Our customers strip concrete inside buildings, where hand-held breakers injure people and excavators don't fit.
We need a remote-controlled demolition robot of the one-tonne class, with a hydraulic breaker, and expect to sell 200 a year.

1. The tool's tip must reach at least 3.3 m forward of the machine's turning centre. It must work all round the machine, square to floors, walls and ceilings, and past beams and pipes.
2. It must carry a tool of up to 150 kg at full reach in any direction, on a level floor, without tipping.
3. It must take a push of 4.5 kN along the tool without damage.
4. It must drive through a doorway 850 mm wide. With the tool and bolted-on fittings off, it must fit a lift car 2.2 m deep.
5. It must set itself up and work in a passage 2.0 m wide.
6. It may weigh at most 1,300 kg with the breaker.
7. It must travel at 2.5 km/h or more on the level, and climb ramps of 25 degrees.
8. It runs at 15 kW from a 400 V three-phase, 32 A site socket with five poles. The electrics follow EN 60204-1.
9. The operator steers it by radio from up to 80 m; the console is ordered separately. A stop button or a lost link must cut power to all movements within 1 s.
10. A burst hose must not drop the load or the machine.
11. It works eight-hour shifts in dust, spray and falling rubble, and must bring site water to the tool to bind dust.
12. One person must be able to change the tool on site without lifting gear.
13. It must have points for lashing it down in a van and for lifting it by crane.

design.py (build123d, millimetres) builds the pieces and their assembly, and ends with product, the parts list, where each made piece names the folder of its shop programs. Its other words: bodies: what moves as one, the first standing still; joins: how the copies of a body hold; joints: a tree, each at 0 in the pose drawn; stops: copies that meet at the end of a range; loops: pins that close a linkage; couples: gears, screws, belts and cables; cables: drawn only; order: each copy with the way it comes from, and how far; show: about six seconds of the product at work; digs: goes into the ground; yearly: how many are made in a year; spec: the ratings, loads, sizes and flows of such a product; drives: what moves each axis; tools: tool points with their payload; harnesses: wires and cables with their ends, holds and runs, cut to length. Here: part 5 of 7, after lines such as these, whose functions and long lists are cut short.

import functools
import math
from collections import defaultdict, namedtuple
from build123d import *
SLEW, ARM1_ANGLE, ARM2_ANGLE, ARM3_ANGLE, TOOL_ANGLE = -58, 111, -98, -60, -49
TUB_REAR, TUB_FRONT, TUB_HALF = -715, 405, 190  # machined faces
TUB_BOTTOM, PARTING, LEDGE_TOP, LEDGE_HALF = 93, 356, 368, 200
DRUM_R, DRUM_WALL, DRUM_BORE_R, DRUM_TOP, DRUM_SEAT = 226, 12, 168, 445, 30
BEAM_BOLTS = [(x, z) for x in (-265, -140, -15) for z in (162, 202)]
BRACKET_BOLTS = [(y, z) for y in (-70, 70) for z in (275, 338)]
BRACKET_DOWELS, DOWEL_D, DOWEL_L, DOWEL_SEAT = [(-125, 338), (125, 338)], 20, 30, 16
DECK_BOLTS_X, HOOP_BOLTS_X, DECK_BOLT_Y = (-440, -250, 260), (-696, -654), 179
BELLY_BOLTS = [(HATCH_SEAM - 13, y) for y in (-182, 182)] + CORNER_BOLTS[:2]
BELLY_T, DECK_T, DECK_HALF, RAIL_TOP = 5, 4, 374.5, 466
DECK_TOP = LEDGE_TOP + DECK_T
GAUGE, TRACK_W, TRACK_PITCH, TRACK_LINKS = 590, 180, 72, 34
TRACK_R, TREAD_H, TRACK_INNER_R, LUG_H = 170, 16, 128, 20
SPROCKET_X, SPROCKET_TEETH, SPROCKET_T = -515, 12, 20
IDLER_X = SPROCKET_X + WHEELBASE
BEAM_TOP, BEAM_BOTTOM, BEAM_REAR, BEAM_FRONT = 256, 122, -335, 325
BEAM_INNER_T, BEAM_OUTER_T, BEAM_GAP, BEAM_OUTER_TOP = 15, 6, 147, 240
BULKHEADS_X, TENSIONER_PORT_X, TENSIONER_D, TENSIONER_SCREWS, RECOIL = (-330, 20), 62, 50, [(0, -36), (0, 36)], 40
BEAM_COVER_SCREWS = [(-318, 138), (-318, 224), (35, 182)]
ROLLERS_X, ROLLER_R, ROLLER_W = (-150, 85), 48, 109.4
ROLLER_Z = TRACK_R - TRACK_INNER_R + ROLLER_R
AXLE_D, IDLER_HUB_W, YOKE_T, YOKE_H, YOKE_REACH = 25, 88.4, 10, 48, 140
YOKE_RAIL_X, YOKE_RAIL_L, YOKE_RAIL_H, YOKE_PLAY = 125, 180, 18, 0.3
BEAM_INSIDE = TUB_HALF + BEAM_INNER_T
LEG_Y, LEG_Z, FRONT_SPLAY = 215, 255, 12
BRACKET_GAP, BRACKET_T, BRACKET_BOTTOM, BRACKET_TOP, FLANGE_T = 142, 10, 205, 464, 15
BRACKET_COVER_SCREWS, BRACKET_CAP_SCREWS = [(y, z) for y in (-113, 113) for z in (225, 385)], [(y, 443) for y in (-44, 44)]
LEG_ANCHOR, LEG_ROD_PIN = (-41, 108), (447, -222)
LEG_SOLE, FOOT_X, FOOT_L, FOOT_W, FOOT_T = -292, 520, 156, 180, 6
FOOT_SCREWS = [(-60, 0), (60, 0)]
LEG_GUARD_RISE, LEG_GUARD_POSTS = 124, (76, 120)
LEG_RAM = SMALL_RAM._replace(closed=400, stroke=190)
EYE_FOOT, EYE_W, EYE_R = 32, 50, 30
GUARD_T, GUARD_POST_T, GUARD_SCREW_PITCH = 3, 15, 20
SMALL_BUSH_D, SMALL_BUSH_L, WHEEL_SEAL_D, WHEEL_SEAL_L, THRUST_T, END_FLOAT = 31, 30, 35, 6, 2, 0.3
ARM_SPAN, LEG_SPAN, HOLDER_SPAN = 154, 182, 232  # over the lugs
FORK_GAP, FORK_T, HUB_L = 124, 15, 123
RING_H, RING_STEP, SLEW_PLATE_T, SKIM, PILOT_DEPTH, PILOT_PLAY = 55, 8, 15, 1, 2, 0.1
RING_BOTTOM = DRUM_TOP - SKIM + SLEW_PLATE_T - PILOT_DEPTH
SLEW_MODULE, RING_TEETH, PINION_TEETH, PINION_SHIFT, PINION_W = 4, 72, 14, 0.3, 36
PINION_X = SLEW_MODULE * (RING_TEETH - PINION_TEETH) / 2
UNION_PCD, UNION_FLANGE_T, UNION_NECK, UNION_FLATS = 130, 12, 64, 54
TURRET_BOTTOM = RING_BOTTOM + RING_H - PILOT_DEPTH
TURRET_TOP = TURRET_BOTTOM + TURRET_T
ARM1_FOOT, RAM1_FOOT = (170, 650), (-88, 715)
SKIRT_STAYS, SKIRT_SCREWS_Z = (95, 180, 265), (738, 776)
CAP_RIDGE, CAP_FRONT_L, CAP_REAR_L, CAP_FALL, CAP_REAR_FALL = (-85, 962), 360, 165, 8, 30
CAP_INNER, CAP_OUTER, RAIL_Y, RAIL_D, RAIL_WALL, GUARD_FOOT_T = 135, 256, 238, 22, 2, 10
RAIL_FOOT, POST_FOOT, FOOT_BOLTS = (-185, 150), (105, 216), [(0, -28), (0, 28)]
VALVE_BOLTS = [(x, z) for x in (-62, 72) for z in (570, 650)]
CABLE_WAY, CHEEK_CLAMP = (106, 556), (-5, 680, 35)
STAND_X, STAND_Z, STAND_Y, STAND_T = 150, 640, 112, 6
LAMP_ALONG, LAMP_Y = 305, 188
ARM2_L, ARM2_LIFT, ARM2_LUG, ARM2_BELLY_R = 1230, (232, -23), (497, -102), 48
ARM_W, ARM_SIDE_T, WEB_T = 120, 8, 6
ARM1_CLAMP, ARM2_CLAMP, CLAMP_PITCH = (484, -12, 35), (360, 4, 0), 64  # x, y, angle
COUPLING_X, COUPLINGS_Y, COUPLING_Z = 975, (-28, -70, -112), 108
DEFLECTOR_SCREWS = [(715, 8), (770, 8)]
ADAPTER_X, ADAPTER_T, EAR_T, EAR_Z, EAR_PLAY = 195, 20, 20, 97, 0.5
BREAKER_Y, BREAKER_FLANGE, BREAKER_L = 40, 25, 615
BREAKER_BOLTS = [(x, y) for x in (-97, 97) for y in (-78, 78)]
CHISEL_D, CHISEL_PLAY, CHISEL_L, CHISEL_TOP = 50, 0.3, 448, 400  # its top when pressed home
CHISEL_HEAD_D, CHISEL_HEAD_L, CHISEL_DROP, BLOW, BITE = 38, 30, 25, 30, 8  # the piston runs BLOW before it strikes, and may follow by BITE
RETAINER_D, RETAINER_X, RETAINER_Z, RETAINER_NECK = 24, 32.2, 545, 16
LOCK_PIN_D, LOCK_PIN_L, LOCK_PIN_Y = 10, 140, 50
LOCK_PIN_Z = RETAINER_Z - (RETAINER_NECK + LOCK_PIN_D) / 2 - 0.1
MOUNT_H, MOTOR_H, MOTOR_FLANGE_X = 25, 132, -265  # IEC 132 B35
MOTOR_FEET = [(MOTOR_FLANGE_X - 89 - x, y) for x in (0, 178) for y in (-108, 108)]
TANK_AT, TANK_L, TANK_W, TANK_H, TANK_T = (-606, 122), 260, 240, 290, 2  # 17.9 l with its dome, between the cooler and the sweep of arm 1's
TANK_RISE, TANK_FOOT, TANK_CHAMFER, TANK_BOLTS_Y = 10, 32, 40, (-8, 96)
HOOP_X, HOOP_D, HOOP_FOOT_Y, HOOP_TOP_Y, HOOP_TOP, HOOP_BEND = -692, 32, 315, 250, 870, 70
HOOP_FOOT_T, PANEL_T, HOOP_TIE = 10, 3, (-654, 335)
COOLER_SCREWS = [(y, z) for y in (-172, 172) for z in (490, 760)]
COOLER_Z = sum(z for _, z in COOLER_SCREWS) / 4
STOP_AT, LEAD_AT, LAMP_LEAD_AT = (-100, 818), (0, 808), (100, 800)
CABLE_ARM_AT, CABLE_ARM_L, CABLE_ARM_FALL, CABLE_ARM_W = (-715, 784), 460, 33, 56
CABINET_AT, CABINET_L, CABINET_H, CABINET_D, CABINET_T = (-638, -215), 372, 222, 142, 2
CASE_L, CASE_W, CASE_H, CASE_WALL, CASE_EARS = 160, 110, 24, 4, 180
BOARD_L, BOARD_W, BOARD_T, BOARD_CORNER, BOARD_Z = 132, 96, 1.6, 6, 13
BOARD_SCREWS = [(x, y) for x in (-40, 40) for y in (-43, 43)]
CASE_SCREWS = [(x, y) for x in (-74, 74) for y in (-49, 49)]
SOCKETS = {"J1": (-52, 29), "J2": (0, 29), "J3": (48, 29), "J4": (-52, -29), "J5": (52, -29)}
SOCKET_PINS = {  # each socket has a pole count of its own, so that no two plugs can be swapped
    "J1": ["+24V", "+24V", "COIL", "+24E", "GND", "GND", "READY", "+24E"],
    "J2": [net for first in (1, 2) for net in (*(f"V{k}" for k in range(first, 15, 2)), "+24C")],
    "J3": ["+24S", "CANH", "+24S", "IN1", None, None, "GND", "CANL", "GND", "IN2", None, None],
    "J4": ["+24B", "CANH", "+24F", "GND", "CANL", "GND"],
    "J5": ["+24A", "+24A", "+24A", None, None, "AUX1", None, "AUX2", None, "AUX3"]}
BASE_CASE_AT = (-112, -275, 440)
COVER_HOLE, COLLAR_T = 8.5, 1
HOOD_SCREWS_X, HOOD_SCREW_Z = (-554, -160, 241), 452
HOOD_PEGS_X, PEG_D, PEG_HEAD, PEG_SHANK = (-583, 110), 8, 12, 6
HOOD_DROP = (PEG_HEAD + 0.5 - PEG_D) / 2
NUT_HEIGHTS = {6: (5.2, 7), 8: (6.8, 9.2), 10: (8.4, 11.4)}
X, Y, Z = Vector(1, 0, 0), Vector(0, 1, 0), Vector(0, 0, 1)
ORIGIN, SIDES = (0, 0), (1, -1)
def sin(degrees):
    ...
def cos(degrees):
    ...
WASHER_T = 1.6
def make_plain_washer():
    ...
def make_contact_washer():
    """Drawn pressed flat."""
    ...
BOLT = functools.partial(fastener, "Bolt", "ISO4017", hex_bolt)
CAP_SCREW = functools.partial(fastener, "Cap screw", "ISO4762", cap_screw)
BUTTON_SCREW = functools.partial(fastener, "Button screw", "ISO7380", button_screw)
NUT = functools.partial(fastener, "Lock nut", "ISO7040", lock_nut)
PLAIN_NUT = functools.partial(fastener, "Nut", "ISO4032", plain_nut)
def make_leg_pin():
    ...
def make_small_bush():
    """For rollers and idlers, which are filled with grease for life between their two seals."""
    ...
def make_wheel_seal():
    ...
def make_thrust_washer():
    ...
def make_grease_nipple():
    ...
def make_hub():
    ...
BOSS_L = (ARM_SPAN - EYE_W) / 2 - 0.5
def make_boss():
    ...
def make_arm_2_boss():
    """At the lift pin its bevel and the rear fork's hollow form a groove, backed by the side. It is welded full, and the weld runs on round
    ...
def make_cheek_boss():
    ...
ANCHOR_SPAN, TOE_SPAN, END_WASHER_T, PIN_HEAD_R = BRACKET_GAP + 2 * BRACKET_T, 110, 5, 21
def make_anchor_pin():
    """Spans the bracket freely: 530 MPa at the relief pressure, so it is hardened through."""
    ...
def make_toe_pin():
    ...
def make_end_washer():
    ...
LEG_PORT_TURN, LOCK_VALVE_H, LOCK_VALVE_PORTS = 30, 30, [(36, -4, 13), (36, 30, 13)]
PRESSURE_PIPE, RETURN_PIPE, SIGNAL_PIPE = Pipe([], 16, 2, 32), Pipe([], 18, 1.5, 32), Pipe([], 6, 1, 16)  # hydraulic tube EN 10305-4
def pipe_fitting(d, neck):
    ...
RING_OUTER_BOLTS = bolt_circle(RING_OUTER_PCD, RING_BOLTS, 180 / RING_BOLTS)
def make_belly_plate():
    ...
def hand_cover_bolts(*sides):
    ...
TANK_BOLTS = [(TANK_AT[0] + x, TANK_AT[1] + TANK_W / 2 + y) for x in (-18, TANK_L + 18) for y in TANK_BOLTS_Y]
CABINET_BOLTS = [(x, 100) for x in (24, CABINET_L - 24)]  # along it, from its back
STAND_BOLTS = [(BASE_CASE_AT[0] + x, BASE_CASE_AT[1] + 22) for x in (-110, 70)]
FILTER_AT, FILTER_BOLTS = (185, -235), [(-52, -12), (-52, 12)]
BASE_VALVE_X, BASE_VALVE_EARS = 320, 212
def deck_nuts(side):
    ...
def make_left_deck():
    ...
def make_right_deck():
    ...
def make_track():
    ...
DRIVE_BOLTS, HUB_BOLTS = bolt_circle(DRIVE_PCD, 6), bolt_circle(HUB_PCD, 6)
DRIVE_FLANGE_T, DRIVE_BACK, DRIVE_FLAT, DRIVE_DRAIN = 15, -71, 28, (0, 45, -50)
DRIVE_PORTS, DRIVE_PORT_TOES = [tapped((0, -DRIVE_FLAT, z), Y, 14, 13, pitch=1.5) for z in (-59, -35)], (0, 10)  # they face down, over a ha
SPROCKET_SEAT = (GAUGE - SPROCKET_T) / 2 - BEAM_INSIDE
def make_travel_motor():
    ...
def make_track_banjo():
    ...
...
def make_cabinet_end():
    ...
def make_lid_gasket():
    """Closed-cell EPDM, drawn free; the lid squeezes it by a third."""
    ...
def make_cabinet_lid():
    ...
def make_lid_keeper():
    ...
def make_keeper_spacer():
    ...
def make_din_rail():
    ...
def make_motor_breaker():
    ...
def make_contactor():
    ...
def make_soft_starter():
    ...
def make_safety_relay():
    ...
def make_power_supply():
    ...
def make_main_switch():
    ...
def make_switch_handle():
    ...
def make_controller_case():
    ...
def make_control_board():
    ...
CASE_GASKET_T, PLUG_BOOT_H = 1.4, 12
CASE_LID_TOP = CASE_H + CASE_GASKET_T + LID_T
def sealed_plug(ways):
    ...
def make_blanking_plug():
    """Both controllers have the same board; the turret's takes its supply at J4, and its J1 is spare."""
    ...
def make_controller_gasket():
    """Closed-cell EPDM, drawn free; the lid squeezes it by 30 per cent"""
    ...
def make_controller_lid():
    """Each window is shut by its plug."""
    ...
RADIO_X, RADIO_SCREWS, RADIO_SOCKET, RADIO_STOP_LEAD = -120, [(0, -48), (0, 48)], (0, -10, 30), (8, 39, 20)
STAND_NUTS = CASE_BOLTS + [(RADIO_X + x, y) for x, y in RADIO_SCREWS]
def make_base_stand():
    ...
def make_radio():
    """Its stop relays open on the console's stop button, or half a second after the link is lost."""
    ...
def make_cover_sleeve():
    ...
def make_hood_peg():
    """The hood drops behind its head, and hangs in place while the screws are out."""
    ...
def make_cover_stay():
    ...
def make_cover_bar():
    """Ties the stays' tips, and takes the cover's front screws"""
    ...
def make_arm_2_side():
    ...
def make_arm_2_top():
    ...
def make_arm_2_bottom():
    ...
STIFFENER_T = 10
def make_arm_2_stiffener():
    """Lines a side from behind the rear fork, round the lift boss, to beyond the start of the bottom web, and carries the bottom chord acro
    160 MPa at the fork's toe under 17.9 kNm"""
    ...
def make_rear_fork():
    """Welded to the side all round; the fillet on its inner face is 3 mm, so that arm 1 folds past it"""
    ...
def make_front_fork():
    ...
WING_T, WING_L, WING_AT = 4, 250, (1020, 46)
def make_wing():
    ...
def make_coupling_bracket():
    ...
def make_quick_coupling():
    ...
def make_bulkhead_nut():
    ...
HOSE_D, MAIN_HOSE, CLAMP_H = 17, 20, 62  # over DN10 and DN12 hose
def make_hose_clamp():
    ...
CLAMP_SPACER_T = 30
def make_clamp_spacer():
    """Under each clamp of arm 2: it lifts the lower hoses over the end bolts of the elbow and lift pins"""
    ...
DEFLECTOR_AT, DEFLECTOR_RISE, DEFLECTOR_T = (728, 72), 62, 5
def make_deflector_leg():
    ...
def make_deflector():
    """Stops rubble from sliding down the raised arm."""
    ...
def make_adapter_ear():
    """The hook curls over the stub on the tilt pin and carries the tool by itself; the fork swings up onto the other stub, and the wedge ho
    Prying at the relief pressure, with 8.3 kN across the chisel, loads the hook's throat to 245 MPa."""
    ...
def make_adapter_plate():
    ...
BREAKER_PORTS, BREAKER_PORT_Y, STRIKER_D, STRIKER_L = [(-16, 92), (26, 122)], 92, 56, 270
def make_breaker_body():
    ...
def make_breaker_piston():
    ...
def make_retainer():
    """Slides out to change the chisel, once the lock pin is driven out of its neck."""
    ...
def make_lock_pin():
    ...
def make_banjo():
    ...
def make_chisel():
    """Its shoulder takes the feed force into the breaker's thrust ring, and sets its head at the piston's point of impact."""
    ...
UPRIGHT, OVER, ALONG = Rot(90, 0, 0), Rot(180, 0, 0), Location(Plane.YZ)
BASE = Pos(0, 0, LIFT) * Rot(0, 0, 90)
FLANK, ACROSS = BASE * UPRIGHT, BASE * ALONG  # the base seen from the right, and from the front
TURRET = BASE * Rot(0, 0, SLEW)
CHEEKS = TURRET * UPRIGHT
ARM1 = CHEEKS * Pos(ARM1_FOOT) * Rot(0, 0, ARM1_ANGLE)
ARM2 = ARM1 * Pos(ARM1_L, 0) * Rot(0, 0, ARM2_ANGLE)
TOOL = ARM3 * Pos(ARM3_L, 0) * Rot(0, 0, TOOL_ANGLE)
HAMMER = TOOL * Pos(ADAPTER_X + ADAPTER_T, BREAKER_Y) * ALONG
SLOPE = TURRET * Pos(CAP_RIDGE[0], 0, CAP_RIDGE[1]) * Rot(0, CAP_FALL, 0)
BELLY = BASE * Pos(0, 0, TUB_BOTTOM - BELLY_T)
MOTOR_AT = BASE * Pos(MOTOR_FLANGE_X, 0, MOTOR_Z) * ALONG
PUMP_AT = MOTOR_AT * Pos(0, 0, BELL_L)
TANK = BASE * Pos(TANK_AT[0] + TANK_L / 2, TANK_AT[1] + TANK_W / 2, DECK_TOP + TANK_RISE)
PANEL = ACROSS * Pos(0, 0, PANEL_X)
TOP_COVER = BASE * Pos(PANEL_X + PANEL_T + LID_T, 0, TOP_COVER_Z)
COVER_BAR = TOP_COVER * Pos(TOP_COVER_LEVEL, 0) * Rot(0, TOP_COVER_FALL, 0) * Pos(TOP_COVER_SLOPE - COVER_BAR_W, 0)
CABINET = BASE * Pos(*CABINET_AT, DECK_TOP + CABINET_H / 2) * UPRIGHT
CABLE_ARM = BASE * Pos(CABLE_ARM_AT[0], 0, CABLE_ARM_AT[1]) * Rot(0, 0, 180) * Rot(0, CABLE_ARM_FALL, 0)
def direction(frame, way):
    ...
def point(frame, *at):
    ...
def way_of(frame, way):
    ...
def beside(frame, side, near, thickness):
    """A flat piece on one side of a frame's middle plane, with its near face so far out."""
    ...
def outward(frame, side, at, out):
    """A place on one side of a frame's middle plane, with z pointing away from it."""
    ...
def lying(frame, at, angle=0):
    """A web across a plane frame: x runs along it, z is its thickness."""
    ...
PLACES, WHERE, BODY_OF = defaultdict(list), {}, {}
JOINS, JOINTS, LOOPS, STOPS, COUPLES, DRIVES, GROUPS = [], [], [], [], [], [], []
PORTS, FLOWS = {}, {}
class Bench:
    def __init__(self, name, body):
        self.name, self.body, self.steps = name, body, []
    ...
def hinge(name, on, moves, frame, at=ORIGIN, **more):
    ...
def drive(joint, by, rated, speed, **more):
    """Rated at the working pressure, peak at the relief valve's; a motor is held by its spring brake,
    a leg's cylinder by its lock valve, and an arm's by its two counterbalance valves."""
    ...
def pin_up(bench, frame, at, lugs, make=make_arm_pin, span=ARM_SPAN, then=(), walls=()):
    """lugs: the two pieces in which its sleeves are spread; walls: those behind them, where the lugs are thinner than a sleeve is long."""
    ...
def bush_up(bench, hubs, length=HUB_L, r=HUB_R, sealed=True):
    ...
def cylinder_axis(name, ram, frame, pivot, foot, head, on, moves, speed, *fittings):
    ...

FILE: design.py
def build_track(robot, side, hand):
    """side: 1 on the right, -1 on the left."""
    outer = BEAM_INSIDE + BEAM_GAP
    face = outer + BEAM_OUTER_T

    def crosswise(x, thickness):
        return ACROSS * Pos(0, 0, x + thickness * (side > 0)) * Rot(0, 180 * (side > 0), 0)

    def out(at, z):
        return outward(FLANK, side, at, z)

    def on_axle(bench, wheel, at, width, make_axle, start):
        inboard, outboard = (outward(out(at, GAUGE / 2), way, ORIGIN, width / 2) for way in (-1, 1))
        for rim in (inboard, outboard):
            bench.put(make_small_bush, rim * Pos(0, 0, -WHEEL_SEAL_L - SMALL_BUSH_L), travel=60, press=[wheel])
            bench.put(make_wheel_seal, rim * Pos(0, 0, -WHEEL_SEAL_L), travel=60, press=[wheel])
        shaft = Bench(f"{bench.name} axle", "base" if make_axle is make_roller_axle else f"{hand} yoke")
        shaft.put(make_axle, out(at, start))
        shaft.put(make_thrust_washer, inboard * Pos(0, 0, END_FLOAT), -Z)
        bench.take(shaft, inboard, Z * 250)
        bench.put(make_thrust_washer, outboard * Pos(0, 0, END_FLOAT), travel=60, body=shaft.body)

    beam, wheels = Bench(f"{hand} track beam", "base"), {}
    plates = [beam.put(make_beam_inner, beside(FLANK, side, TUB_HALF, BEAM_INNER_T))]
    bulkheads = [beam.put(make_bulkhead, crosswise(x, BULKHEAD_T), X, weld=plates) for x in BULKHEADS_X]
    plates.append(beam.put(make_beam_outer, beside(FLANK, side, outer, BEAM_OUTER_T), Z * side, weld=bulkheads))
    for plate, z in zip(plates, (BEAM_INSIDE, outer - YOKE_T)):
        for way in SIDES:
            beam.put(make_yoke_rail, out((YOKE_RAIL_X, TRACK_R + way * ((YOKE_H + YOKE_RAIL_H) / 2 + YOKE_PLAY)), z), X, weld=[plate])
    beam.put(make_beam_roof, BASE * Pos(BEAM_REAR + ROOF_L / 2, -side * BEAM_INSIDE, BEAM_TOP) * Rot(0, 0, -90 * side), weld=plates)
    beam.put(make_beam_nose, out((54, (BEAM_BOTTOM + BEAM_OUTER_TOP) / 2), face + NOSE_RISE), weld=plates[1:])
    for k, x in enumerate(ROLLERS_X):
        at, name = (x, ROLLER_Z), f"{hand} roller {k + 1}"
        roller = Bench(name, name)
        wheels[name] = roller.put(make_roller, out(at, (GAUGE - ROLLER_W) / 2))
        on_axle(roller, wheels[name], at, ROLLER_W, make_roller_axle, BEAM_INSIDE)
        beam.take(roller, BASE, -Z * 200)
        beam.screws(CAP_SCREW(12, 25), out(at, face), [ORIGIN])
        beam.screws(CAP_SCREW(12, 35), out(at, TUB_HALF), [ORIGIN], under=True)
        hinge(name, "base", name, FLANK * Pos(*at, side * GAUGE / 2))
    wheel = out((SPROCKET_X, TRACK_R), BEAM_INSIDE)
    motor = beam.put(make_travel_motor, wheel * Rot(0, 0, 180 * (side < 0)))
    hub = beam.with_last(make_travel_hub, wheel, f"{hand} sprocket")
    beam.screws(CAP_SCREW(10, 30), wheel, DRIVE_BOLTS, DRIVE_FLANGE_T)
    sprocket = beam.put(make_sprocket, wheel * Pos(0, 0, SPROCKET_SEAT), body=f"{hand} sprocket")
    beam.screws(CAP_SCREW(10, 35), wheel, HUB_BOLTS, SPROCKET_SEAT + SPROCKET_T, body=f"{hand} sprocket")
    robot.take(beam, FLANK, Z * side * 300)
    for at in BEAM_BOLTS:
        robot.put(BOLT(16, 35), out(at, BEAM_INSIDE))

    at, inner = (IDLER_X, TRACK_R), BEAM_INSIDE + (BEAM_GAP - YOKE_W) / 2
    idler, yoke = (Bench(f"{hand} {name}", f"{hand} {name}") for name in ("idler", "yoke"))
    disc = wheels[f"{hand} idler"] = idler.put(make_idler, out(at, (GAUGE - SPROCKET_T) / 2))
    on_axle(idler, idler.put(make_idler_hub, out(at, (GAUGE - IDLER_HUB_W) / 2), weld=[disc]), at, IDLER_HUB_W, make_idler_axle, inner + YOKE_T)
    bridge = yoke.put(make_yoke_bridge, crosswise(IDLER_X - YOKE_REACH - FORK_T, FORK_T))
    for z in (inner, inner + YOKE_W - YOKE_T):
        yoke.put(make_yoke_arm, out(at, z), X, weld=[bridge])
    yoke.take(idler, BASE, X * 300)
    yoke.screws(CAP_SCREW(12, 25), out(at, inner + YOKE_W), [ORIGIN])
    yoke.screws(CAP_SCREW(12, 25), out(at, inner), [ORIGIN], under=True)
    seat = FLANK * Pos(BULKHEADS_X[1], TRACK_R, side * GAUGE / 2) * ALONG
    ram = seat * Pos(0, 0, BULKHEAD_T) * Rot(0, 0, 180 * (side > 0))
    barrel = yoke.put(make_tensioner, ram, -Z, body="base")
    plunger = yoke.with_last(make_tensioner_plunger, ram, yoke.body)
    robot.take(yoke, BASE, X * 500)
    robot.screws(CAP_SCREW(8, 20), seat, TENSIONER_SCREWS, under=True)
    PORTS[f"{hand} tensioner"] = robot.put(make_port_extension, lying(ram * Pos(TENSIONER_PORT), ORIGIN), travel=130)
    robot.put(make_beam_cover, beside(FLANK, side, face, GUARD_T), -Y, 14, then=[direction(FLANK, Z * side * 200)])
    for screw in BEAM_COVER_SCREWS:
        robot.put(BUTTON_SCREW(6, 10), out(screw, face + GUARD_T))
    track = robot.put(make_track, FLANK * Pos(SPROCKET_X, TRACK_R, side * GAUGE / 2), how={"in_place": "wound"})  # levered on with the idler drawn back

    hinge(f"{hand} track", "base", f"{hand} sprocket", FLANK * Pos(SPROCKET_X, TRACK_R, side * GAUGE / 2))
    JOINTS.append({"name": f"{hand} tension", "type": "slide", "on": "base", "moves": yoke.body, "at": point(ram, 0, 0, 0), "axis": way_of(BASE, X),
                   "range": [-RECOIL, 0], "holds_by": [barrel, plunger]})
    STOPS.extend({"joint": f"{hand} tension", "at": limit, "between": pair} for limit, pair in ((-RECOIL, [plunger, barrel]), (0, [disc, track])))
    hinge(f"{hand} idler", yoke.body, f"{hand} idler", FLANK * Pos(*at, side * GAUGE / 2))
    COUPLES.extend({"follows": name, "drive": f"{hand} track", "between": [copy, sprocket], "belt": track} for name, copy in wheels.items())
    drive(f"{hand} track", (motor, hub), 750, 347)
    PORTS[f"{hand} track"] = motor


def leg_frame(front, side):
    """side: 1 on the left."""
    splay = FRONT_SPLAY * front
    outboard = Vector(sin(splay), side * cos(splay), 0)
    return BASE * Location(Plane((FRONT_LEG_X if front else REAR_LEG_X, side * LEG_Y, LEG_Z), x_dir=outboard, z_dir=outboard.cross(Z)))


def build_leg(robot, name, frame, rings, walls):
    leg = Bench(name, name)
    shell = leg.put(make_leg, frame * LEG_SHELL)
    hub = leg.put(make_leg_hub, frame * Pos(0, 0, -LEG_HUB_L / 2) * Rot(0, 0, 150), weld=[shell])
    for side in SIDES:
        leg.put(make_toe_boss, outward(frame, side, LEG_ROD_PIN, TOE_SPAN / 2 - TOE_BOSS_L), weld=[shell])
    leg.put(make_leg_belly, lying(frame, LEG_BELLY_AT, -LEG_BELLY_FALL), -Z, weld=[shell])
    leg.put(make_toe_plate, frame * LEG_SHELL * ALONG, -Y, weld=[shell])
    sole = lying(frame, (FOOT_X, LEG_SOLE - FOOT_T)) * Rot(0, 0, 90)
    leg.put(make_foot, sole, -Z, weld=[shell])
    bush_up(leg, [hub], LEG_HUB_L)
    leg.put(make_foot_pad, sole, -Z)
    leg.screws(NUT(10), sole, FOOT_SCREWS, FOOT_T)

    def headed(bench, make, at, span):
        bench.put(make, outward(frame, 1, at, span / 2))
        bench.put(make_end_washer, outward(frame, -1, at, span / 2), travel=40)
        bench.put(BOLT(12, 25), outward(frame, -1, at, span / 2 + END_WASHER_T), travel=40)

    ram = cylinder_axis(name, LEG_RAM, frame, ORIGIN, LEG_ANCHOR, LEG_ROD_PIN, "base", name, 28, [(0, 0), (LEG_PORT_TURN, 0)], (180, 180))
    leg.take(ram.bench, ram.frame, -X * 440, Y * 20, -X * 250)
    headed(leg, make_toe_pin, LEG_ROD_PIN, TOE_SPAN)
    robot.take(leg, frame, X * 300)
    pin_up(robot, frame, ORIGIN, rings, make_leg_pin, LEG_SPAN, walls=walls)
    for side in SIDES:
        robot.put(make_anchor_spacer, beside(frame * Pos(LEG_ANCHOR), side, EYE_W / 2 + 0.25, ANCHOR_SPACER_L), Y)
    headed(robot, make_anchor_pin, LEG_ANCHOR, ANCHOR_SPAN)
    top = lying(ram.frame, (0, LEG_GUARD_RISE - GUARD_T))
    robot.put(make_leg_guard, top, body=f"{name} tube")
    robot.screws(BUTTON_SCREW(8, 16), top, [(x, 0) for x in LEG_GUARD_POSTS], GUARD_T, body=f"{name} tube")


def build_outriggers(robot, front):
    end = "front" if front else "rear"
    bracket = Bench(f"{end} outriggers", "base")
    facing = BASE * Pos(TUB_FRONT, 0, 0) if front else BASE * Pos(TUB_REAR, 0, 0) * Rot(0, 0, 180)
    cover = facing * ALONG * Pos(0, 0, FLANGE_T + 2 * WALL_OUT)
    back = bracket.put(make_bracket_flange, facing * ALONG)
    floor = bracket.put(make_front_floor if front else make_rear_floor, facing * Pos(0, 0, BRACKET_BOTTOM - WEB_T), -Z, weld=[back])
    if front:
        walls = {(side, ahead * side): bracket.put(make, beside(leg_frame(True, side), ahead * side, BRACKET_GAP / 2, BRACKET_T), Y, 300, weld=[floor, back][:1 + (ahead < 0)])
                 for ahead, make in ((-1, make_front_back_wall), (1, make_front_outer_wall)) for side in SIDES}
    else:
        inner = bracket.put(make_rear_back_wall, facing * ALONG * Pos(0, 0, FLANGE_T), weld=[floor, back])
        outer = bracket.put(make_rear_outer_wall, cover * Pos(0, 0, -BRACKET_T), weld=[floor])
        walls = {(side, ahead * side): inner if ahead > 0 else outer for ahead in SIDES for side in SIDES}
    bracket.put(make_front_lid if front else make_rear_lid, facing * Pos(0, 0, BRACKET_TOP), weld=sorted({back, *walls.values()}))
    for side in SIDES:
        bracket.put(make_lashing_eye, beside(facing * UPRIGHT * Pos(LASHING_EYE_AT[0], BRACKET_BOTTOM - WEB_T), side, LASHING_EYE_AT[1], FORK_T), -Y, weld=[floor])
    rings = {side: [bracket.put(make_bracket_ring, outward(leg_frame(front, side), face, ORIGIN, WALL_OUT), travel=30, weld=[walls[side, face]]) for face in SIDES] for side in SIDES}
    for side, hand in zip(SIDES, ("left", "right")):
        build_leg(bracket, f"{end} {hand} leg", leg_frame(front, side), rings[side], [walls[side, face] for face in SIDES])
    robot.screws(make_bracket_dowel, facing * ALONG, BRACKET_DOWELS, -DOWEL_SEAT, press=["Baseplate-1"])
    robot.take(bracket, facing, X * 300)
    robot.screws(BOLT(20, 35), facing * ALONG, BRACKET_BOLTS, FLANGE_T, travel=300)
    if not front:
        robot.put(make_bracket_cover, cover)
        robot.put(make_bracket_cap, facing * Pos(0, 0, BRACKET_TOP + WEB_T), X)
        robot.screws(BOLT(8, 12), cover, BRACKET_COVER_SCREWS + BRACKET_CAP_SCREWS, GUARD_T)


def build_power_unit(robot):
    pack = Bench("power unit", "base")
    pack.weld_nuts(8, pack.put(make_belly_plate, BELLY), BELLY, hand_cover_bolts(*SIDES), BELLY_T, under=False)
    pack.screws(make_motor_mount, BASE, MOTOR_FEET, TUB_BOTTOM)
    pack.screws(BOLT(10, 16), BELLY, MOTOR_FEET, under=True)
    motor = pack.put(make_motor, MOTOR_AT, Y)
    rotor = pack.with_last(make_motor_rotor, MOTOR_AT, "pump drive")
    for at in MOTOR_FEET:
        pack.put(NUT(10), BASE * Pos(*at, TUB_BOTTOM + MOUNT_H + MOTOR_FOOT_T), travel=15, then=[direction(BASE, Y * at[1])])
    coupling = pack.put(make_jaw_coupling, MOTOR_AT, body="pump drive", clamp=[rotor])
    pack.put(make_bell_housing, MOTOR_AT)
    pack.screws(BOLT(12, 30), MOTOR_AT, MOTOR_BOLTS, BELL_FLANGE_T)
    pack.put(make_pump, PUMP_AT)
    JOINS.append([coupling, pack.with_last(make_pump_shaft, PUMP_AT, "pump drive"), "clamp"])
    pack.screws(CAP_SCREW(10, 30), PUMP_AT, PUMP_BOLTS, PUMP_FLANGE_T, travel=35, then=[Z * 250])
    robot.take(pack, BASE, -Z * 450)
    robot.screws(BOLT(8, 20), BELLY, BELLY_BOLTS, under=True)
    for hand in ("left", "right"):
        seats = [Plane(point(WHERE[PORTS[f"{hand} track"]], *hole.at), x_dir=direction(BASE, X), z_dir=-Z) for hole in DRIVE_PORTS]
        PORTS["track hoses", hand] = [robot.put(make_track_banjo, Location(seat) * Rot(0, 0, toe if hand == "left" else -toe), travel=120) for seat, toe in zip(seats, DRIVE_PORT_TOES)]
    hinge("motor", "base", "pump drive", MOTOR_AT)
    DRIVES.append({"joint": "motor", "by": [motor, rotor], "rated": 49, "peak": 120, "speed": 17400})


def build_slew_drive(robot):
    unit = Bench("slew drive", "base")
    seat = BASE * Pos(0, 0, DRUM_TOP - SKIM)
    motor_at = seat * Pos(PINION_X, 0)
    unit.put(make_slew_plate, seat)
    motor = unit.put(make_slew_motor, motor_at, -Z)
    shaft = unit.with_last(make_slew_shaft, motor_at, "pinion")
    unit.screws(CAP_SCREW(12, 30), motor_at, SLEW_MOTOR_BOLTS, -SLEW_FLANGE_T, under=True, travel=250)
    pinion = unit.put(make_pinion, motor_at * Pos(0, 0, PINION_SEAT), body="pinion")
    unit.put(make_pinion_washer, motor_at * Pos(0, 0, PINION_SEAT + PINION_W), body="pinion")
    unit.screws(BUTTON_SCREW(8, 20), motor_at, [ORIGIN], PINION_SEAT + PINION_W + GUARD_T, body="pinion")
    unit.put(make_union_stator, seat, -Z)
    unit.with_last(make_union_rotor, seat * Rot(0, 0, SLEW), "turret")
    unit.screws(CAP_SCREW(8, 25), seat, UNION_BOLTS, -UNION_FLANGE_T, under=True, travel=250)
    robot.take(unit, BASE, Z * 300)
    robot.put(make_crossover_valve, motor_at * CROSSOVER_AT, travel=20, then=[-Z * 300])
    robot.screws(CAP_SCREW(8, 40), motor_at * CROSSOVER_AT, CROSSOVER_SCREWS, CROSSOVER_T, travel=60, then=[-Z * 300])
    robot.put(make_slew_outer_ring, BASE * Pos(0, 0, RING_BOTTOM))
    gear = robot.with_last(make_slew_inner_ring, TURRET * Pos(0, 0, RING_BOTTOM + RING_STEP), "turret")
    for hole in RACE_NIPPLES:
        robot.put(make_grease_nipple, BASE * Pos(0, 0, RING_BOTTOM) * Location(Plane(hole.at, z_dir=-hole.along)))
    robot.screws(CAP_SCREW(12, 60), BASE, RING_OUTER_BOLTS, RING_BOTTOM + RACE_H - RING_COUNTERBORE)
    hinge("slew", "base", "turret", BASE * Pos(0, 0, RING_BOTTOM + RING_H / 2))
    hinge("slew pinion", "base", "pinion", motor_at)
    COUPLES.append({"follows": "slew pinion", "drive": "slew", "ratio": RING_TEETH / PINION_TEETH, "between": [pinion, gear]})
    drive("slew", (motor, shaft), SLEW_TORQUE, 36, peak=round(SLEW_TORQUE))


def through_wall(bench, make, face, wall, nut=make_bulkhead_nut, then=()):
    """A gland, switch or coupling in a hole, with its nut behind."""
    copy = bench.put(make, face, travel=120)
    bench.put(nut, face * Pos(0, 0, -wall) * OVER, travel=100 if then else 200, then=then)
    return copy


def screw_in(bench, unit, hole, pipe, neck=0, moves=(Z * 200,)):
    """A pipe's fitting, in a port of a unit."""
    face = WHERE[unit] * Location(Plane(hole.at, x_dir=hole.along.cross(Z), z_dir=-hole.along))
    return bench.put(pipe_fitting(pipe.d, neck), face, travel=37, then=[direction(WHERE[unit], move) for move in moves])

def build_tank():
    tank, roof = Bench("tank", "base"), Bench("tank roof", "base")
    walls = [tank.put(make_tank_tub, TANK)]
    tank.put(make_tank_baffle, TANK * Pos(BAFFLE_X, TANK_T - TANK_W / 2, TANK_T) * ALONG, Y, weld=walls)
    for make, turn in ((make_tank_end, 0), (make_tank_front, 180)):
        walls.append(tank.put(make, TANK * Rot(0, 0, turn) * Pos(-TANK_L / 2 - TANK_FOOT, 0, -TANK_RISE), -X, weld=walls[:1]))
    top, hatch = roof.put(make_tank_top, TANK * Pos(0, 0, TANK_H)), TANK * Pos(*TANK_COVER_AT, TANK_H + TANK_T)
    roof.weld_nuts(6, top, hatch, TANK_COVER_SCREWS, -TANK_T)
    crown = TANK * Pos(*DOME_AT, TANK_H + TANK_T + DOME_H)
    dome = roof.put(make_dome_top, crown, weld=[roof.put(make_tank_dome, crown * Pos(0, 0, -DOME_H), weld=[top])])
    tank.take(roof, BASE, Z * 350)
    JOINS.extend([top, wall, "weld"] for wall in walls)
    fittings = [*((make, TANK * Pos(*at, TANK_H + TANK_T), top) for make, at in zip((make_return_filter, make_oil_sensor), TANK_TOP_PORTS.values())),
                (make_breather, crown * Pos(0, 0, TANK_T), dome),
                *((make, TANK * Pos(TANK_L / 2 + TANK_T, *at) * ALONG * Rot(0, 0, -108), walls[2])
                  for make, at in ((make_strainer, TANK_OUTLET), (make_drain_plug, TANK_PLUG), (make_sight_glass, TANK_GLASS))),
                (make_drain_adaptor, TANK * Pos(TANK_DRAIN[0], -TANK_W / 2, TANK_DRAIN[1]) * UPRIGHT, walls[0])]
    for make, seat, wall in fittings:
        tank.put(make_suction_boss if make is make_strainer else make_tank_boss, seat, weld=[wall])
    for make, seat, _ in fittings:
        tank.put(make, seat * Pos(0, 0, TANK_BOSS_H))
    tank.put(make_tank_gasket, hatch)
    tank.put(make_tank_cover, hatch * Pos(0, 0, FLAT_SEAL_T))
    tank.screws(BUTTON_SCREW(6, 16), hatch, TANK_COVER_SCREWS, FLAT_SEAL_T + GUARD_T)
    return tank


STUD_SEATS = {**{at: CABINET * Pos(at) for at in (EARTH_STUD, MOTOR_STUD, SUPPLY_STUD)}, CHASSIS_STUD: CABINET * Pos(*CHASSIS_STUD, CABINET_T) * OVER}
LUG_SEAT, RING_LUG_T = CABINET_T + NUT_HEIGHTS[6][0] + 2 * WASHER_T, 1
RAIL_DEVICES = {make_motor_breaker: 120, make_contactor: 172, make_soft_starter: 226, make_safety_relay: 266, make_power_supply: 309}


def past_lips(stud_at):
    """The rest of a nut's way out from an earth stud, in front of the devices and over the lid's keepers."""
    return [direction(CABINET, move) for move in (Y * 90, Z * 200)] * (stud_at != CHASSIS_STUD)


def build_cabinet(deck):
    box = Bench("cabinet", "base")
    shell = box.put(make_cabinet, CABINET)
    box.weld_nuts(4, shell, CABINET, RAIL_SCREWS)
    box.weld_nuts(4, shell, CABINET, LID_SCREWS + [(x + dx, KEEPER_Y) for x in KEEPERS_X for dx, _ in KEEPER_SCREWS], CABINET_D - CABINET_T, then=[direction(CABINET, X * 400)])
    for x, turn in ((0, 0), (CABINET_L, 180)):
        box.put(make_cabinet_end, CABINET * Pos(x, 0) * Rot(0, 0, turn) * ALONG, -Z, weld=[shell])
    for at, seat in STUD_SEATS.items():  # on bare metal
        PORTS[at] = box.put(BUTTON_SCREW(6, 25), seat * OVER, travel=60, then=[direction(CABINET, Z * 200)] * (at == CHASSIS_STUD))
        for make, z in ((make_contact_washer, CABINET_T), (PLAIN_NUT(6), CABINET_T + WASHER_T), (make_plain_washer, LUG_SEAT - WASHER_T)):
            box.screws(make, seat, [ORIGIN], z, travel=126 - z, then=past_lips(at))
    for (name, at), make in zip(CABINET_GLANDS.items(), (make_power_gland, make_power_gland, make_control_gland, make_small_cable_gland, make_small_cable_gland)):
        PORTS[name] = through_wall(box, make, CABINET * Pos(at) * OVER, CABINET_T, then=[direction(CABINET, move) for move in (Vector(-12, -at[1] / 5), Z * 100)])
    roof = lying(CABINET * Pos(0, 0, SWITCH_AT[1]), (SWITCH_AT[0], CABINET_H / 2))
    box.put(make_main_switch, roof * Pos(0, 0, -CABINET_T), -Z, 45, then=[direction(CABINET, Z * 200)])
    box.put(make_switch_handle, roof)
    rail = box.put(make_din_rail, CABINET * Pos(0, 0, CABINET_T))
    box.screws(BUTTON_SCREW(4, 8), CABINET, RAIL_SCREWS, CABINET_T + 1, travel=250)
    for make, x in RAIL_DEVICES.items():
        box.put(make, CABINET * Pos(x, 0, CABINET_T), clamp=[rail])
    box.put(make_lid_gasket, CABINET * Pos(0, 0, CABINET_D), glue=[shell])
    for x in KEEPERS_X:
        seat = CABINET * Pos(x, KEEPER_Y, CABINET_D)
        box.put(make_keeper_spacer, seat)
        box.put(make_lid_keeper, seat * Pos(0, 0, GASKET_T + LID_T))
        box.screws(BUTTON_SCREW(4, 12), seat, KEEPER_SCREWS, GASKET_T + 2 * LID_T)
    deck.take(box, BASE, Z * 300)
    feet = [(CABINET_AT[0] + x, CABINET_AT[1] - y) for x, y in CABINET_BOLTS]
    deck.screws(BUTTON_SCREW(8, 16), BASE, feet, LEDGE_TOP, under=True)
    deck.screws(NUT(8), BASE, feet, DECK_TOP + CABINET_T, travel=110, then=[direction(CABINET, Z * 200)])


def close_cabinet(robot):
    for at, seat in STUD_SEATS.items():  # each clamps one lug, between two washers
        for make, z in ((make_contact_washer, 0), (NUT(6), WASHER_T)):
            robot.screws(make, seat, [ORIGIN], LUG_SEAT + RING_LUG_T + z, travel=30 if at == CHASSIS_STUD else 115, then=past_lips(at))
    face = CABINET * Pos(0, 0, CABINET_D + GASKET_T)
    robot.put(make_cabinet_lid, face, Y, 400)
    robot.screws(BUTTON_SCREW(4, 10), face, LID_SCREWS, LID_T)


def build_controller(bench, name, frame, screw, spare=None):
    unit = Bench(name, bench.body)
    unit.put(make_controller_case, frame)
    unit.put(make_control_board, frame * Pos(0, 0, BOARD_Z))
    unit.screws(CAP_SCREW(3, 8), frame, BOARD_SCREWS, BOARD_Z + BOARD_T)
    unit.put(make_controller_gasket, frame * Pos(0, 0, CASE_H))
    lid = unit.put(make_controller_lid, frame * Pos(0, 0, CASE_H + CASE_GASKET_T))
    unit.screws(BUTTON_SCREW(4, 12), frame, CASE_SCREWS, CASE_LID_TOP)
    bench.take(unit, frame, Z * 30, direction(frame.inverse(), Z * 400))
    bench.screws(BUTTON_SCREW(6, screw), frame, CASE_BOLTS, CASE_EAR_T)
    for ref, at in SOCKETS.items():
        make = make_blanking_plug if ref == spare else sealed_plug(len(SOCKET_PINS[ref]))
        PORTS[len(PLACES[make_control_board]), ref] = bench.put(make, frame * Pos(*at, CASE_LID_TOP), travel=40, press=[lid])


def build_decks(robot):
    level = BASE * Pos(0, 0, LEDGE_TOP)
    for side, make in zip(SIDES, (make_left_deck, make_right_deck)):
        deck = Bench(make.title.lower(), "base")
        sheet = deck.put(make, level)
        deck.weld_nuts(8, sheet, level, deck_nuts(side))
        deck.weld_nuts(6, sheet, FLANK, [(x, HOOD_SCREW_Z) for x in HOOD_SCREWS_X], side * (DECK_T - DECK_HALF), under=side < 0)
        deck.screws(make_hood_peg, FLANK, [(x, HOOD_SCREW_Z + HOOD_DROP) for x in HOOD_PEGS_X], -side * DECK_HALF, under=side > 0, weld=[sheet])
        if side < 0:
            build_cabinet(deck)
        robot.take(deck, BASE, Z * 400)
        robot.screws(BOLT(8, 20), BASE, [(x, side * DECK_BOLT_Y) for x in DECK_BOLTS_X], DECK_TOP)
    PORTS["chassis"] = robot.steps[-1]["put"][0]
    robot.take(build_tank(), BASE, Z * 400)
    robot.screws(BOLT(8, 16), BASE, TANK_BOLTS, DECK_TOP + TANK_T)
    valves = robot.put(make_base_valves, BASE * Pos(BASE_VALVE_X, 0, DECK_TOP))
    robot.screws(BOLT(8, 20), BASE, [(BASE_VALVE_X, side * BASE_VALVE_EARS) for side in SIDES], DECK_TOP + 8)
    inlet, line = screw_in(robot, valves, BASE_VALVE_INLET, PRESSURE_PIPE), Bench("pressure filter", "base")
    head = line.put(make_pressure_filter, BASE * Pos(*FILTER_AT, DECK_TOP))
    line.put(make_filter_pipe, BASE, X, 60, crimp=[screw_in(line, head, FILTER_OUTLET, PRESSURE_PIPE), inlet])
    robot.take(line, BASE, -Y * 20, Z * 300)
    robot.screws(BOLT(8, 20), WHERE[head], FILTER_BOLTS, 8)
    stand, face = Bench("base electronics", "base"), BASE * Pos(BASE_CASE_AT) * UPRIGHT
    stand.weld_nuts(6, stand.put(make_base_stand, face * Pos(0, 0, -GUARD_T)), face, STAND_NUTS, -GUARD_T)
    build_controller(stand, "base controller", face, 16)
    stand.put(make_radio, face * Pos(RADIO_X, 0))
    stand.screws(BUTTON_SCREW(6, 16), face * Pos(RADIO_X, 0), RADIO_SCREWS, CASE_EAR_T)
    robot.take(stand, BASE, Z * 400)
    robot.screws(BOLT(8, 16), BASE, STAND_BOLTS, DECK_TOP + GUARD_T)


def build_hoop(robot):
    rear = Bench("rear hoop", "base")
    hoop = rear.put(make_hoop, ACROSS * Pos(0, 0, HOOP_X))
    panel = rear.put(make_rear_panel, PANEL, weld=[hoop])
    for side in SIDES:
        rear.put(make_hoop_foot, outward(BASE * Pos(0, 0, DECK_TOP + HOOP_FOOT_T / 2), side, ORIGIN, -HOOP_FOOT_T / 2), Z * -side, weld=[hoop, panel])
        rear.put(make_cable_arm_lug, beside(FLANK, side, CABLE_ARM_W / 2, LUG_T), -X, weld=[hoop, panel])
    stays = [rear.put(make_cover_stay, beside(TOP_COVER * UPRIGHT, side, TOP_COVER_HALF - COVER_STAY_T, COVER_STAY_T), X, weld=[panel]) for side in SIDES]
    rear.put(make_cover_bar, COVER_BAR * Pos(0, 0, -HOOP_FOOT_T), weld=stays)
    through_wall(rear, make_stop_button, PANEL * Pos(STOP_AT) * OVER, PANEL_T, make_button_nut)
    PORTS["lead"] = through_wall(rear, make_power_gland, PANEL * Pos(LEAD_AT) * OVER, PANEL_T)
    PORTS["lamp"] = through_wall(rear, make_small_cable_gland, PANEL * Pos(LAMP_LEAD_AT) * OVER, PANEL_T)
    rear.put(make_cooler, PANEL * Pos(0, 0, PANEL_T), Z, 50, then=[direction(PANEL, -Y * 450)])
    screen = Bench("grille", "base")
    screen.put(make_grille_boss, PANEL * Pos(0, COOLER_Z, -GRILLE_T) * OVER, weld=[screen.put(make_grille, PANEL * Pos(0, 0, -GRILLE_T))])
    rear.take(screen, PANEL, -Y * 50, -Z * 60, -Y * 450)
    rear.screws(BUTTON_SCREW(8, 20), PANEL, COOLER_SCREWS, -GRILLE_T, under=True)
    rear.put(make_cable_arm, CABLE_ARM, X)
    bolts = [on_cable_arm(*at) for at in CABLE_ARM_BOLTS]
    rear.screws(BOLT(8, 80), FLANK, bolts, CABLE_ARM_W / 2 + LUG_T)
    rear.screws(NUT(8), FLANK, bolts, -CABLE_ARM_W / 2 - LUG_T, under=True)
    rear.screws(make_cable_clamp, CABLE_ARM, [(x, 0) for x in CABLE_CLAMPS], GUARD_T)
    rear.screws(NUT(8), CABLE_ARM, [(x, 0) for x in CABLE_CLAMPS], under=True)
    rear.screws(make_warning_lamp, CABLE_ARM, [(BEACON_ALONG, 0)], under=True)
    rear.screws(NUT(8), CABLE_ARM, [(BEACON_ALONG, 0)], GUARD_T)
    robot.take(rear, BASE, Z * 600)
    for side in SIDES:
        for x, moves in zip(HOOP_BOLTS_X, ((Z * 250, -X * 700), (Y * side * 22, Z * 600))):
            robot.put(BOLT(8, 30), BASE * Pos(x, side * DECK_BOLT_Y, HOOP_BOTTOM), travel=40, then=[direction(BASE, move) for move in moves])
    robot.screws(BOLT(8, 25), BASE, [(HOOP_TIE[0], side * HOOP_TIE[1]) for side in SIDES], HOOP_BOTTOM)


def screw_cover(bench, make, faces):
    """The screws bear on steel sleeves, not on the plastic."""
    for face in faces:
        bench.put(make_cover_sleeve, face, travel=60)
        bench.screws(make, face, [ORIGIN], COLLAR_T)


def build_turret():
    turret = Bench("turret", "turret")
    plate = turret.put(make_turret_plate, TURRET * Pos(0, 0, TURRET_BOTTOM))
    cheeks = [turret.put(make_cheek, beside(CHEEKS, side, FORK_GAP / 2, FORK_T), Y, weld=[plate]) for side in SIDES]
    bosses = [turret.put(make_cheek_boss, outward(CHEEKS, side, RAM1_FOOT, ARM_SPAN / 2 - BOSS_L), weld=[cheek]) for side, cheek in zip(SIDES, cheeks)]
    for side in SIDES:
        turret.put(make_turret_stand, beside(CHEEKS, side, STAND_Y, STAND_T), Y, weld=[plate])
    for angle in SKIRT_STAYS:
        stay = turret.put(make_skirt_stay, TURRET * Rot(0, 0, angle) * Pos(STAY_FOOT, 0, TURRET_TOP), travel=300, weld=[plate])
        turret.weld_nuts(8, stay, TURRET * Rot(0, 0, angle) * ALONG, [(0, z) for z in SKIRT_SCREWS_Z], STAY_R - STAY_T)
    turret.put(make_skirt_bowl, TURRET, -Z)
    screw_cover(turret, BUTTON_SCREW(6, 16), [TURRET * Pos(hole.at) * OVER for hole in BOWL_HOLES])
    return turret, cheeks, bosses


def seal_turret(robot):
    floor = TURRET * Pos(0, 0, TURRET_TOP)
    robot.put(make_union_gasket, floor, body="turret")
    robot.put(make_union_collar, floor * Pos(0, 0, FLAT_SEAL_T), body="turret")
    robot.screws(CAP_SCREW(6, 16), floor, UNION_COLLAR_SCREWS, FLAT_SEAL_T + UNION_COLLAR_T, travel=250, body="turret")
    robot.screws(make_grease_nipple, floor, TOOTH_NIPPLES, travel=250, body="turret")


def fit_union_pipes(robot):
    """Each pipe goes in from the left through the windows of both cheeks, is lifted to its fittings and pushed home."""
    ends = {line: [screw_in(robot, "Union rotor-1", UNION_OUTLETS[line], pipe, LONG_NECK, [-X * 32, Z * (135 - UNION_OUTLETS[line].at.Z), Y * 140, Z * 900]),
                   screw_in(robot, "Turret valves-1", VALVE_INLETS[line], pipe, 0, [-X * 32, Z * 900])] for line, pipe in UNION_PIPES.items()}
    for line, make, push, lift in (("signal", make_signal_pipe, 35, 25), ("return", make_return_pipe, 19, 8), ("pressure", make_pressure_pipe, 26, -1)):
        across = ARM_SPAN / 2 + 10 - VALVE_INLETS[line].at.Y
        robot.put(make, TURRET, -X, push, then=[direction(TURRET, move) for move in (-Z * lift, Y * across, Z * 70, Y * 18, Z * 900)], crimp=ends[line])


def fit_hose_clamp(robot, frame, clamp, wall, body, side, spacer=0, then=()):
    seat = outward(frame * Pos(clamp[:2]) * Rot(0, 0, clamp[2]), side, ORIGIN, wall + spacer)
    if spacer:
        robot.put(make_clamp_spacer, seat * Pos(0, 0, -spacer), travel=90, body=body)
    PORTS[body, side] = robot.put(make_hose_clamp, seat, travel=90, body=body, then=then)
    robot.screws(CAP_SCREW(8, 70 + spacer), seat, [(0, y * CLAMP_PITCH / 2) for y in SIDES], CLAMP_H, body=body, then=then)


def dress_turret(robot):
    robot.body = "turret"
    valves = Bench("turret valves", "turret")
    valves.put(make_turret_valves, TURRET)
    valves.screws(make_counterbalance_valve, TURRET * ALONG, [(h.at.Y, h.at.Z) for h in VALVE_CAVITIES], VALVE_REAR, under=True)
    robot.take(valves, TURRET, -Y * 20, Z * 270, -Y * 600)
    for at in VALVE_BOLTS:
        robot.screws(CAP_SCREW(10, 30), CHEEKS, [at], ARM_SPAN / 2 + VALVE_EAR_T, travel=50, then=[direction(TURRET, X * math.copysign(22, at[0])), Z * 1100])
    fit_union_pipes(robot)
    right, left = (outward(CHEEKS, side, (STAND_X, STAND_Z), STAND_Y + STAND_T) * Rot(0, 0, 90 * side) for side in SIDES)
    build_controller(robot, "turret controller", right, 12, spare="J1")
    robot.put(make_grease_pump, left, Y)
    robot.screws(BUTTON_SCREW(6, 12), left, CASE_BOLTS, CASE_EAR_T)
    for frame, clamp, wall, body, spacer in ((ARM1, ARM1_CLAMP, ARM_W / 2, "arm 1", 0), (ARM2, ARM2_CLAMP, FORK_GAP / 2, "arm 2", CLAMP_SPACER_T)):
        for side in SIDES:
            fit_hose_clamp(robot, frame, clamp, wall, body, side, spacer)
    fit_hose_clamp(robot, CHEEKS, CHEEK_CLAMP, ARM_SPAN / 2, "turret", -1, then=[Z * 1000])
    for side, hand, make_rail, make_cap in ((1, "left", make_left_rail, make_left_cap), (-1, "right", make_right_rail, make_right_cap)):
        guard = Bench(f"{hand} turret guard", "turret")
        rail = guard.put(make_rail, TURRET)
        stay = guard.put(make_cap_post, TURRET * Pos(POST_FOOT[0], side * POST_FOOT[1], GUARD_BASE), Y * -side, weld=[rail])
        guard.put(make_cap, SLOPE * Pos(CAP_FRONT_L, 0) * Rot(0, 0, 180), weld=[rail, stay])
        feet = [TURRET * Pos(0, 0, TURRET_TOP) * foot for foot in guard_feet(side)]
        for foot, tube in zip(feet, (rail, stay)):
            guard.put(make_guard_foot, foot, -Z, weld=[tube])
        guard.put(make_work_light, SLOPE * Pos(LAMP_ALONG, side * LAMP_Y), X)
        guard.screws(BUTTON_SCREW(8, 16), SLOPE, [(LAMP_ALONG, side * LAMP_Y)], GUARD_T)
        robot.take(guard, TURRET, Z * 420, Y * side * 500)
        for foot in feet:
            robot.screws(BOLT(8, 20), foot, FOOT_BOLTS, GUARD_FOOT_T, travel=200, then=[direction(foot, X * 125), Z * 900])


def build_member(name, frame, make_side, webs, hubs, lugs, half=ARM_W / 2, boss=make_boss, stiffener=None):
    """Two sides with webs between them; through hubs that take bushes, each with the bearing of its grease nipple; and pairs of bosses that take a cylinder's eye."""
    def put_side(side, webs):
        """A stiffener is welded all round while its side still lies flat."""
        bench = Bench(f"{name} left side", name) if stiffener and side < 0 else member
        plate = bench.put(make_side, beside(frame, side, half - ARM_SIDE_T, ARM_SIDE_T), -Z, weld=webs)
        if stiffener:
            bench.put(stiffener, beside(frame, side, half - ARM_SIDE_T - STIFFENER_T, STIFFENER_T), Z * -side, weld=[plate])
        if bench is not member:
            member.take(bench, frame, -Z * 250)
        return plate

    member = Bench(name, name)
    sides = [put_side(1, [])]
    sides.append(put_side(-1, [member.put(make, lying(frame, at, angle), Y, weld=sides) for make, at, angle in webs]))
    hubs = [member.put(make_hub, frame * Pos(*at, -HUB_L / 2) * Rot(0, 0, nipple - 90), weld=sides) for at, nipple in hubs]
    lugs = {at: [member.put(boss, outward(frame, side, at, ARM_SPAN / 2), weld=[plate]) for side, plate in zip(SIDES, sides)] for at in lugs}
    return member, sides, hubs, lugs


def build_arm_2():
    wall = FORK_GAP / 2
    arm, sides, _, lugs = build_member("arm 2", ARM2, make_arm_2_side, [(make_arm_2_top, (80, 44), 0), (make_arm_2_bottom, (410, -50), 0)], [], [ARM2_LIFT, ARM2_LUG],
                                       wall, make_arm_2_boss, make_arm_2_stiffener)
    JOINS.extend([boss, f"Arm 2 stiffener-{k}", "weld"] for k, boss in enumerate(lugs[ARM2_LIFT], 1))
    for make, at in ((make_rear_fork, ORIGIN), (make_front_fork, (ARM2_L, 0))):
        lugs[at] = [arm.put(make, beside(ARM2 * Pos(at), side, wall, FORK_T), Z * side, weld=[plate]) for side, plate in zip(SIDES, sides)]
    for side, plate in zip(SIDES, sides):
        arm.put(make_coupling_bracket, ARM2 * Pos(COUPLING_X - WEB_T * (side < 0), 0) * Rot(0, -90 * side, 0), X, weld=[plate])
        arm.put(make_wing, lying(ARM2 * Pos(0, 0, side * wall), WING_AT) * Rot(0, 0, -90 * side), weld=[plate])
    for side in SIDES:
        PORTS["couplings", side] = [through_wall(arm, make_quick_coupling, ARM2 * Pos(COUPLING_X, y, side * COUPLING_Z) * ALONG, WEB_T) for y in COUPLINGS_Y]
    saddle = Bench("deflector", "arm 2")
    plate = saddle.put(make_deflector, ARM2 * Pos(DEFLECTOR_AT) * Rot(0, 0, 180 - DEFLECTOR_RISE) * UPRIGHT)
    for side in SIDES:
        saddle.put(make_deflector_leg, beside(ARM2, side, wall, DEFLECTOR_T), Z * side, weld=[plate])
    arm.take(saddle, ARM2, Y * 200)
    for side in SIDES:
        for at in DEFLECTOR_SCREWS:
            arm.put(BOLT(8, 16), outward(ARM2, side, at, wall + DEFLECTOR_T))
    return arm, lugs


def build_breaker():
    tool = Bench("breaker", "tool")
    plate = tool.put(make_adapter_plate, HAMMER * Pos(0, 0, -ADAPTER_T))
    for side in SIDES:
        tool.put(make_adapter_ear, beside(TOOL, side, EAR_Z, EAR_T), -X, weld=[plate])
    body = tool.put(make_breaker_body, HAMMER)
    piston = tool.with_last(make_breaker_piston, HAMMER * Pos(0, 0, CHISEL_TOP - STRIKER_L), "striker")
    tool.screws(BOLT(16, 45), HAMMER, BREAKER_BOLTS, BREAKER_FLANGE)
    chisel = tool.put(make_chisel, HAMMER * Pos(0, 0, CHISEL_TOP + CHISEL_DROP), body="chisel")
    pins = [tool.put(make_retainer, lying(HAMMER * Pos(0, 0, RETAINER_Z), (side * RETAINER_X, 0))) for side in SIDES]
    tool.put(make_lock_pin, HAMMER * Pos(-LOCK_PIN_L / 2, LOCK_PIN_Y, LOCK_PIN_Z) * ALONG, press=[body])
    for side in SIDES:
        seats = [HAMMER * Pos(x, side * BREAKER_PORT_Y, z) * Rot(-90 * side, 0, 0) * Rot(0, 0, 180 + side * 25) for x, z in BREAKER_PORTS]
        PORTS["breaker", side] = [tool.put(make_banjo, seat) for seat in seats]
    for name, moves, limits in (("blow", "striker", [-BLOW, BITE]), ("chisel", "chisel", [-CHISEL_DROP, 0])):
        JOINTS.append({"name": name, "type": "slide", "on": "tool", "moves": moves, "at": point(HAMMER, 0, 0, CHISEL_TOP), "axis": way_of(HAMMER, Z), "range": limits})
    JOINTS[-1].update(holds_by="load")
    STOPS.extend({"joint": "chisel", "at": limit, "between": [chisel, other]} for limit, other in ((-CHISEL_DROP, body), (0, pins[0])))
    drive("blow", (body, piston), 6000, 8000, brake=False)  # the breaker's own valve reverses it
    return tool
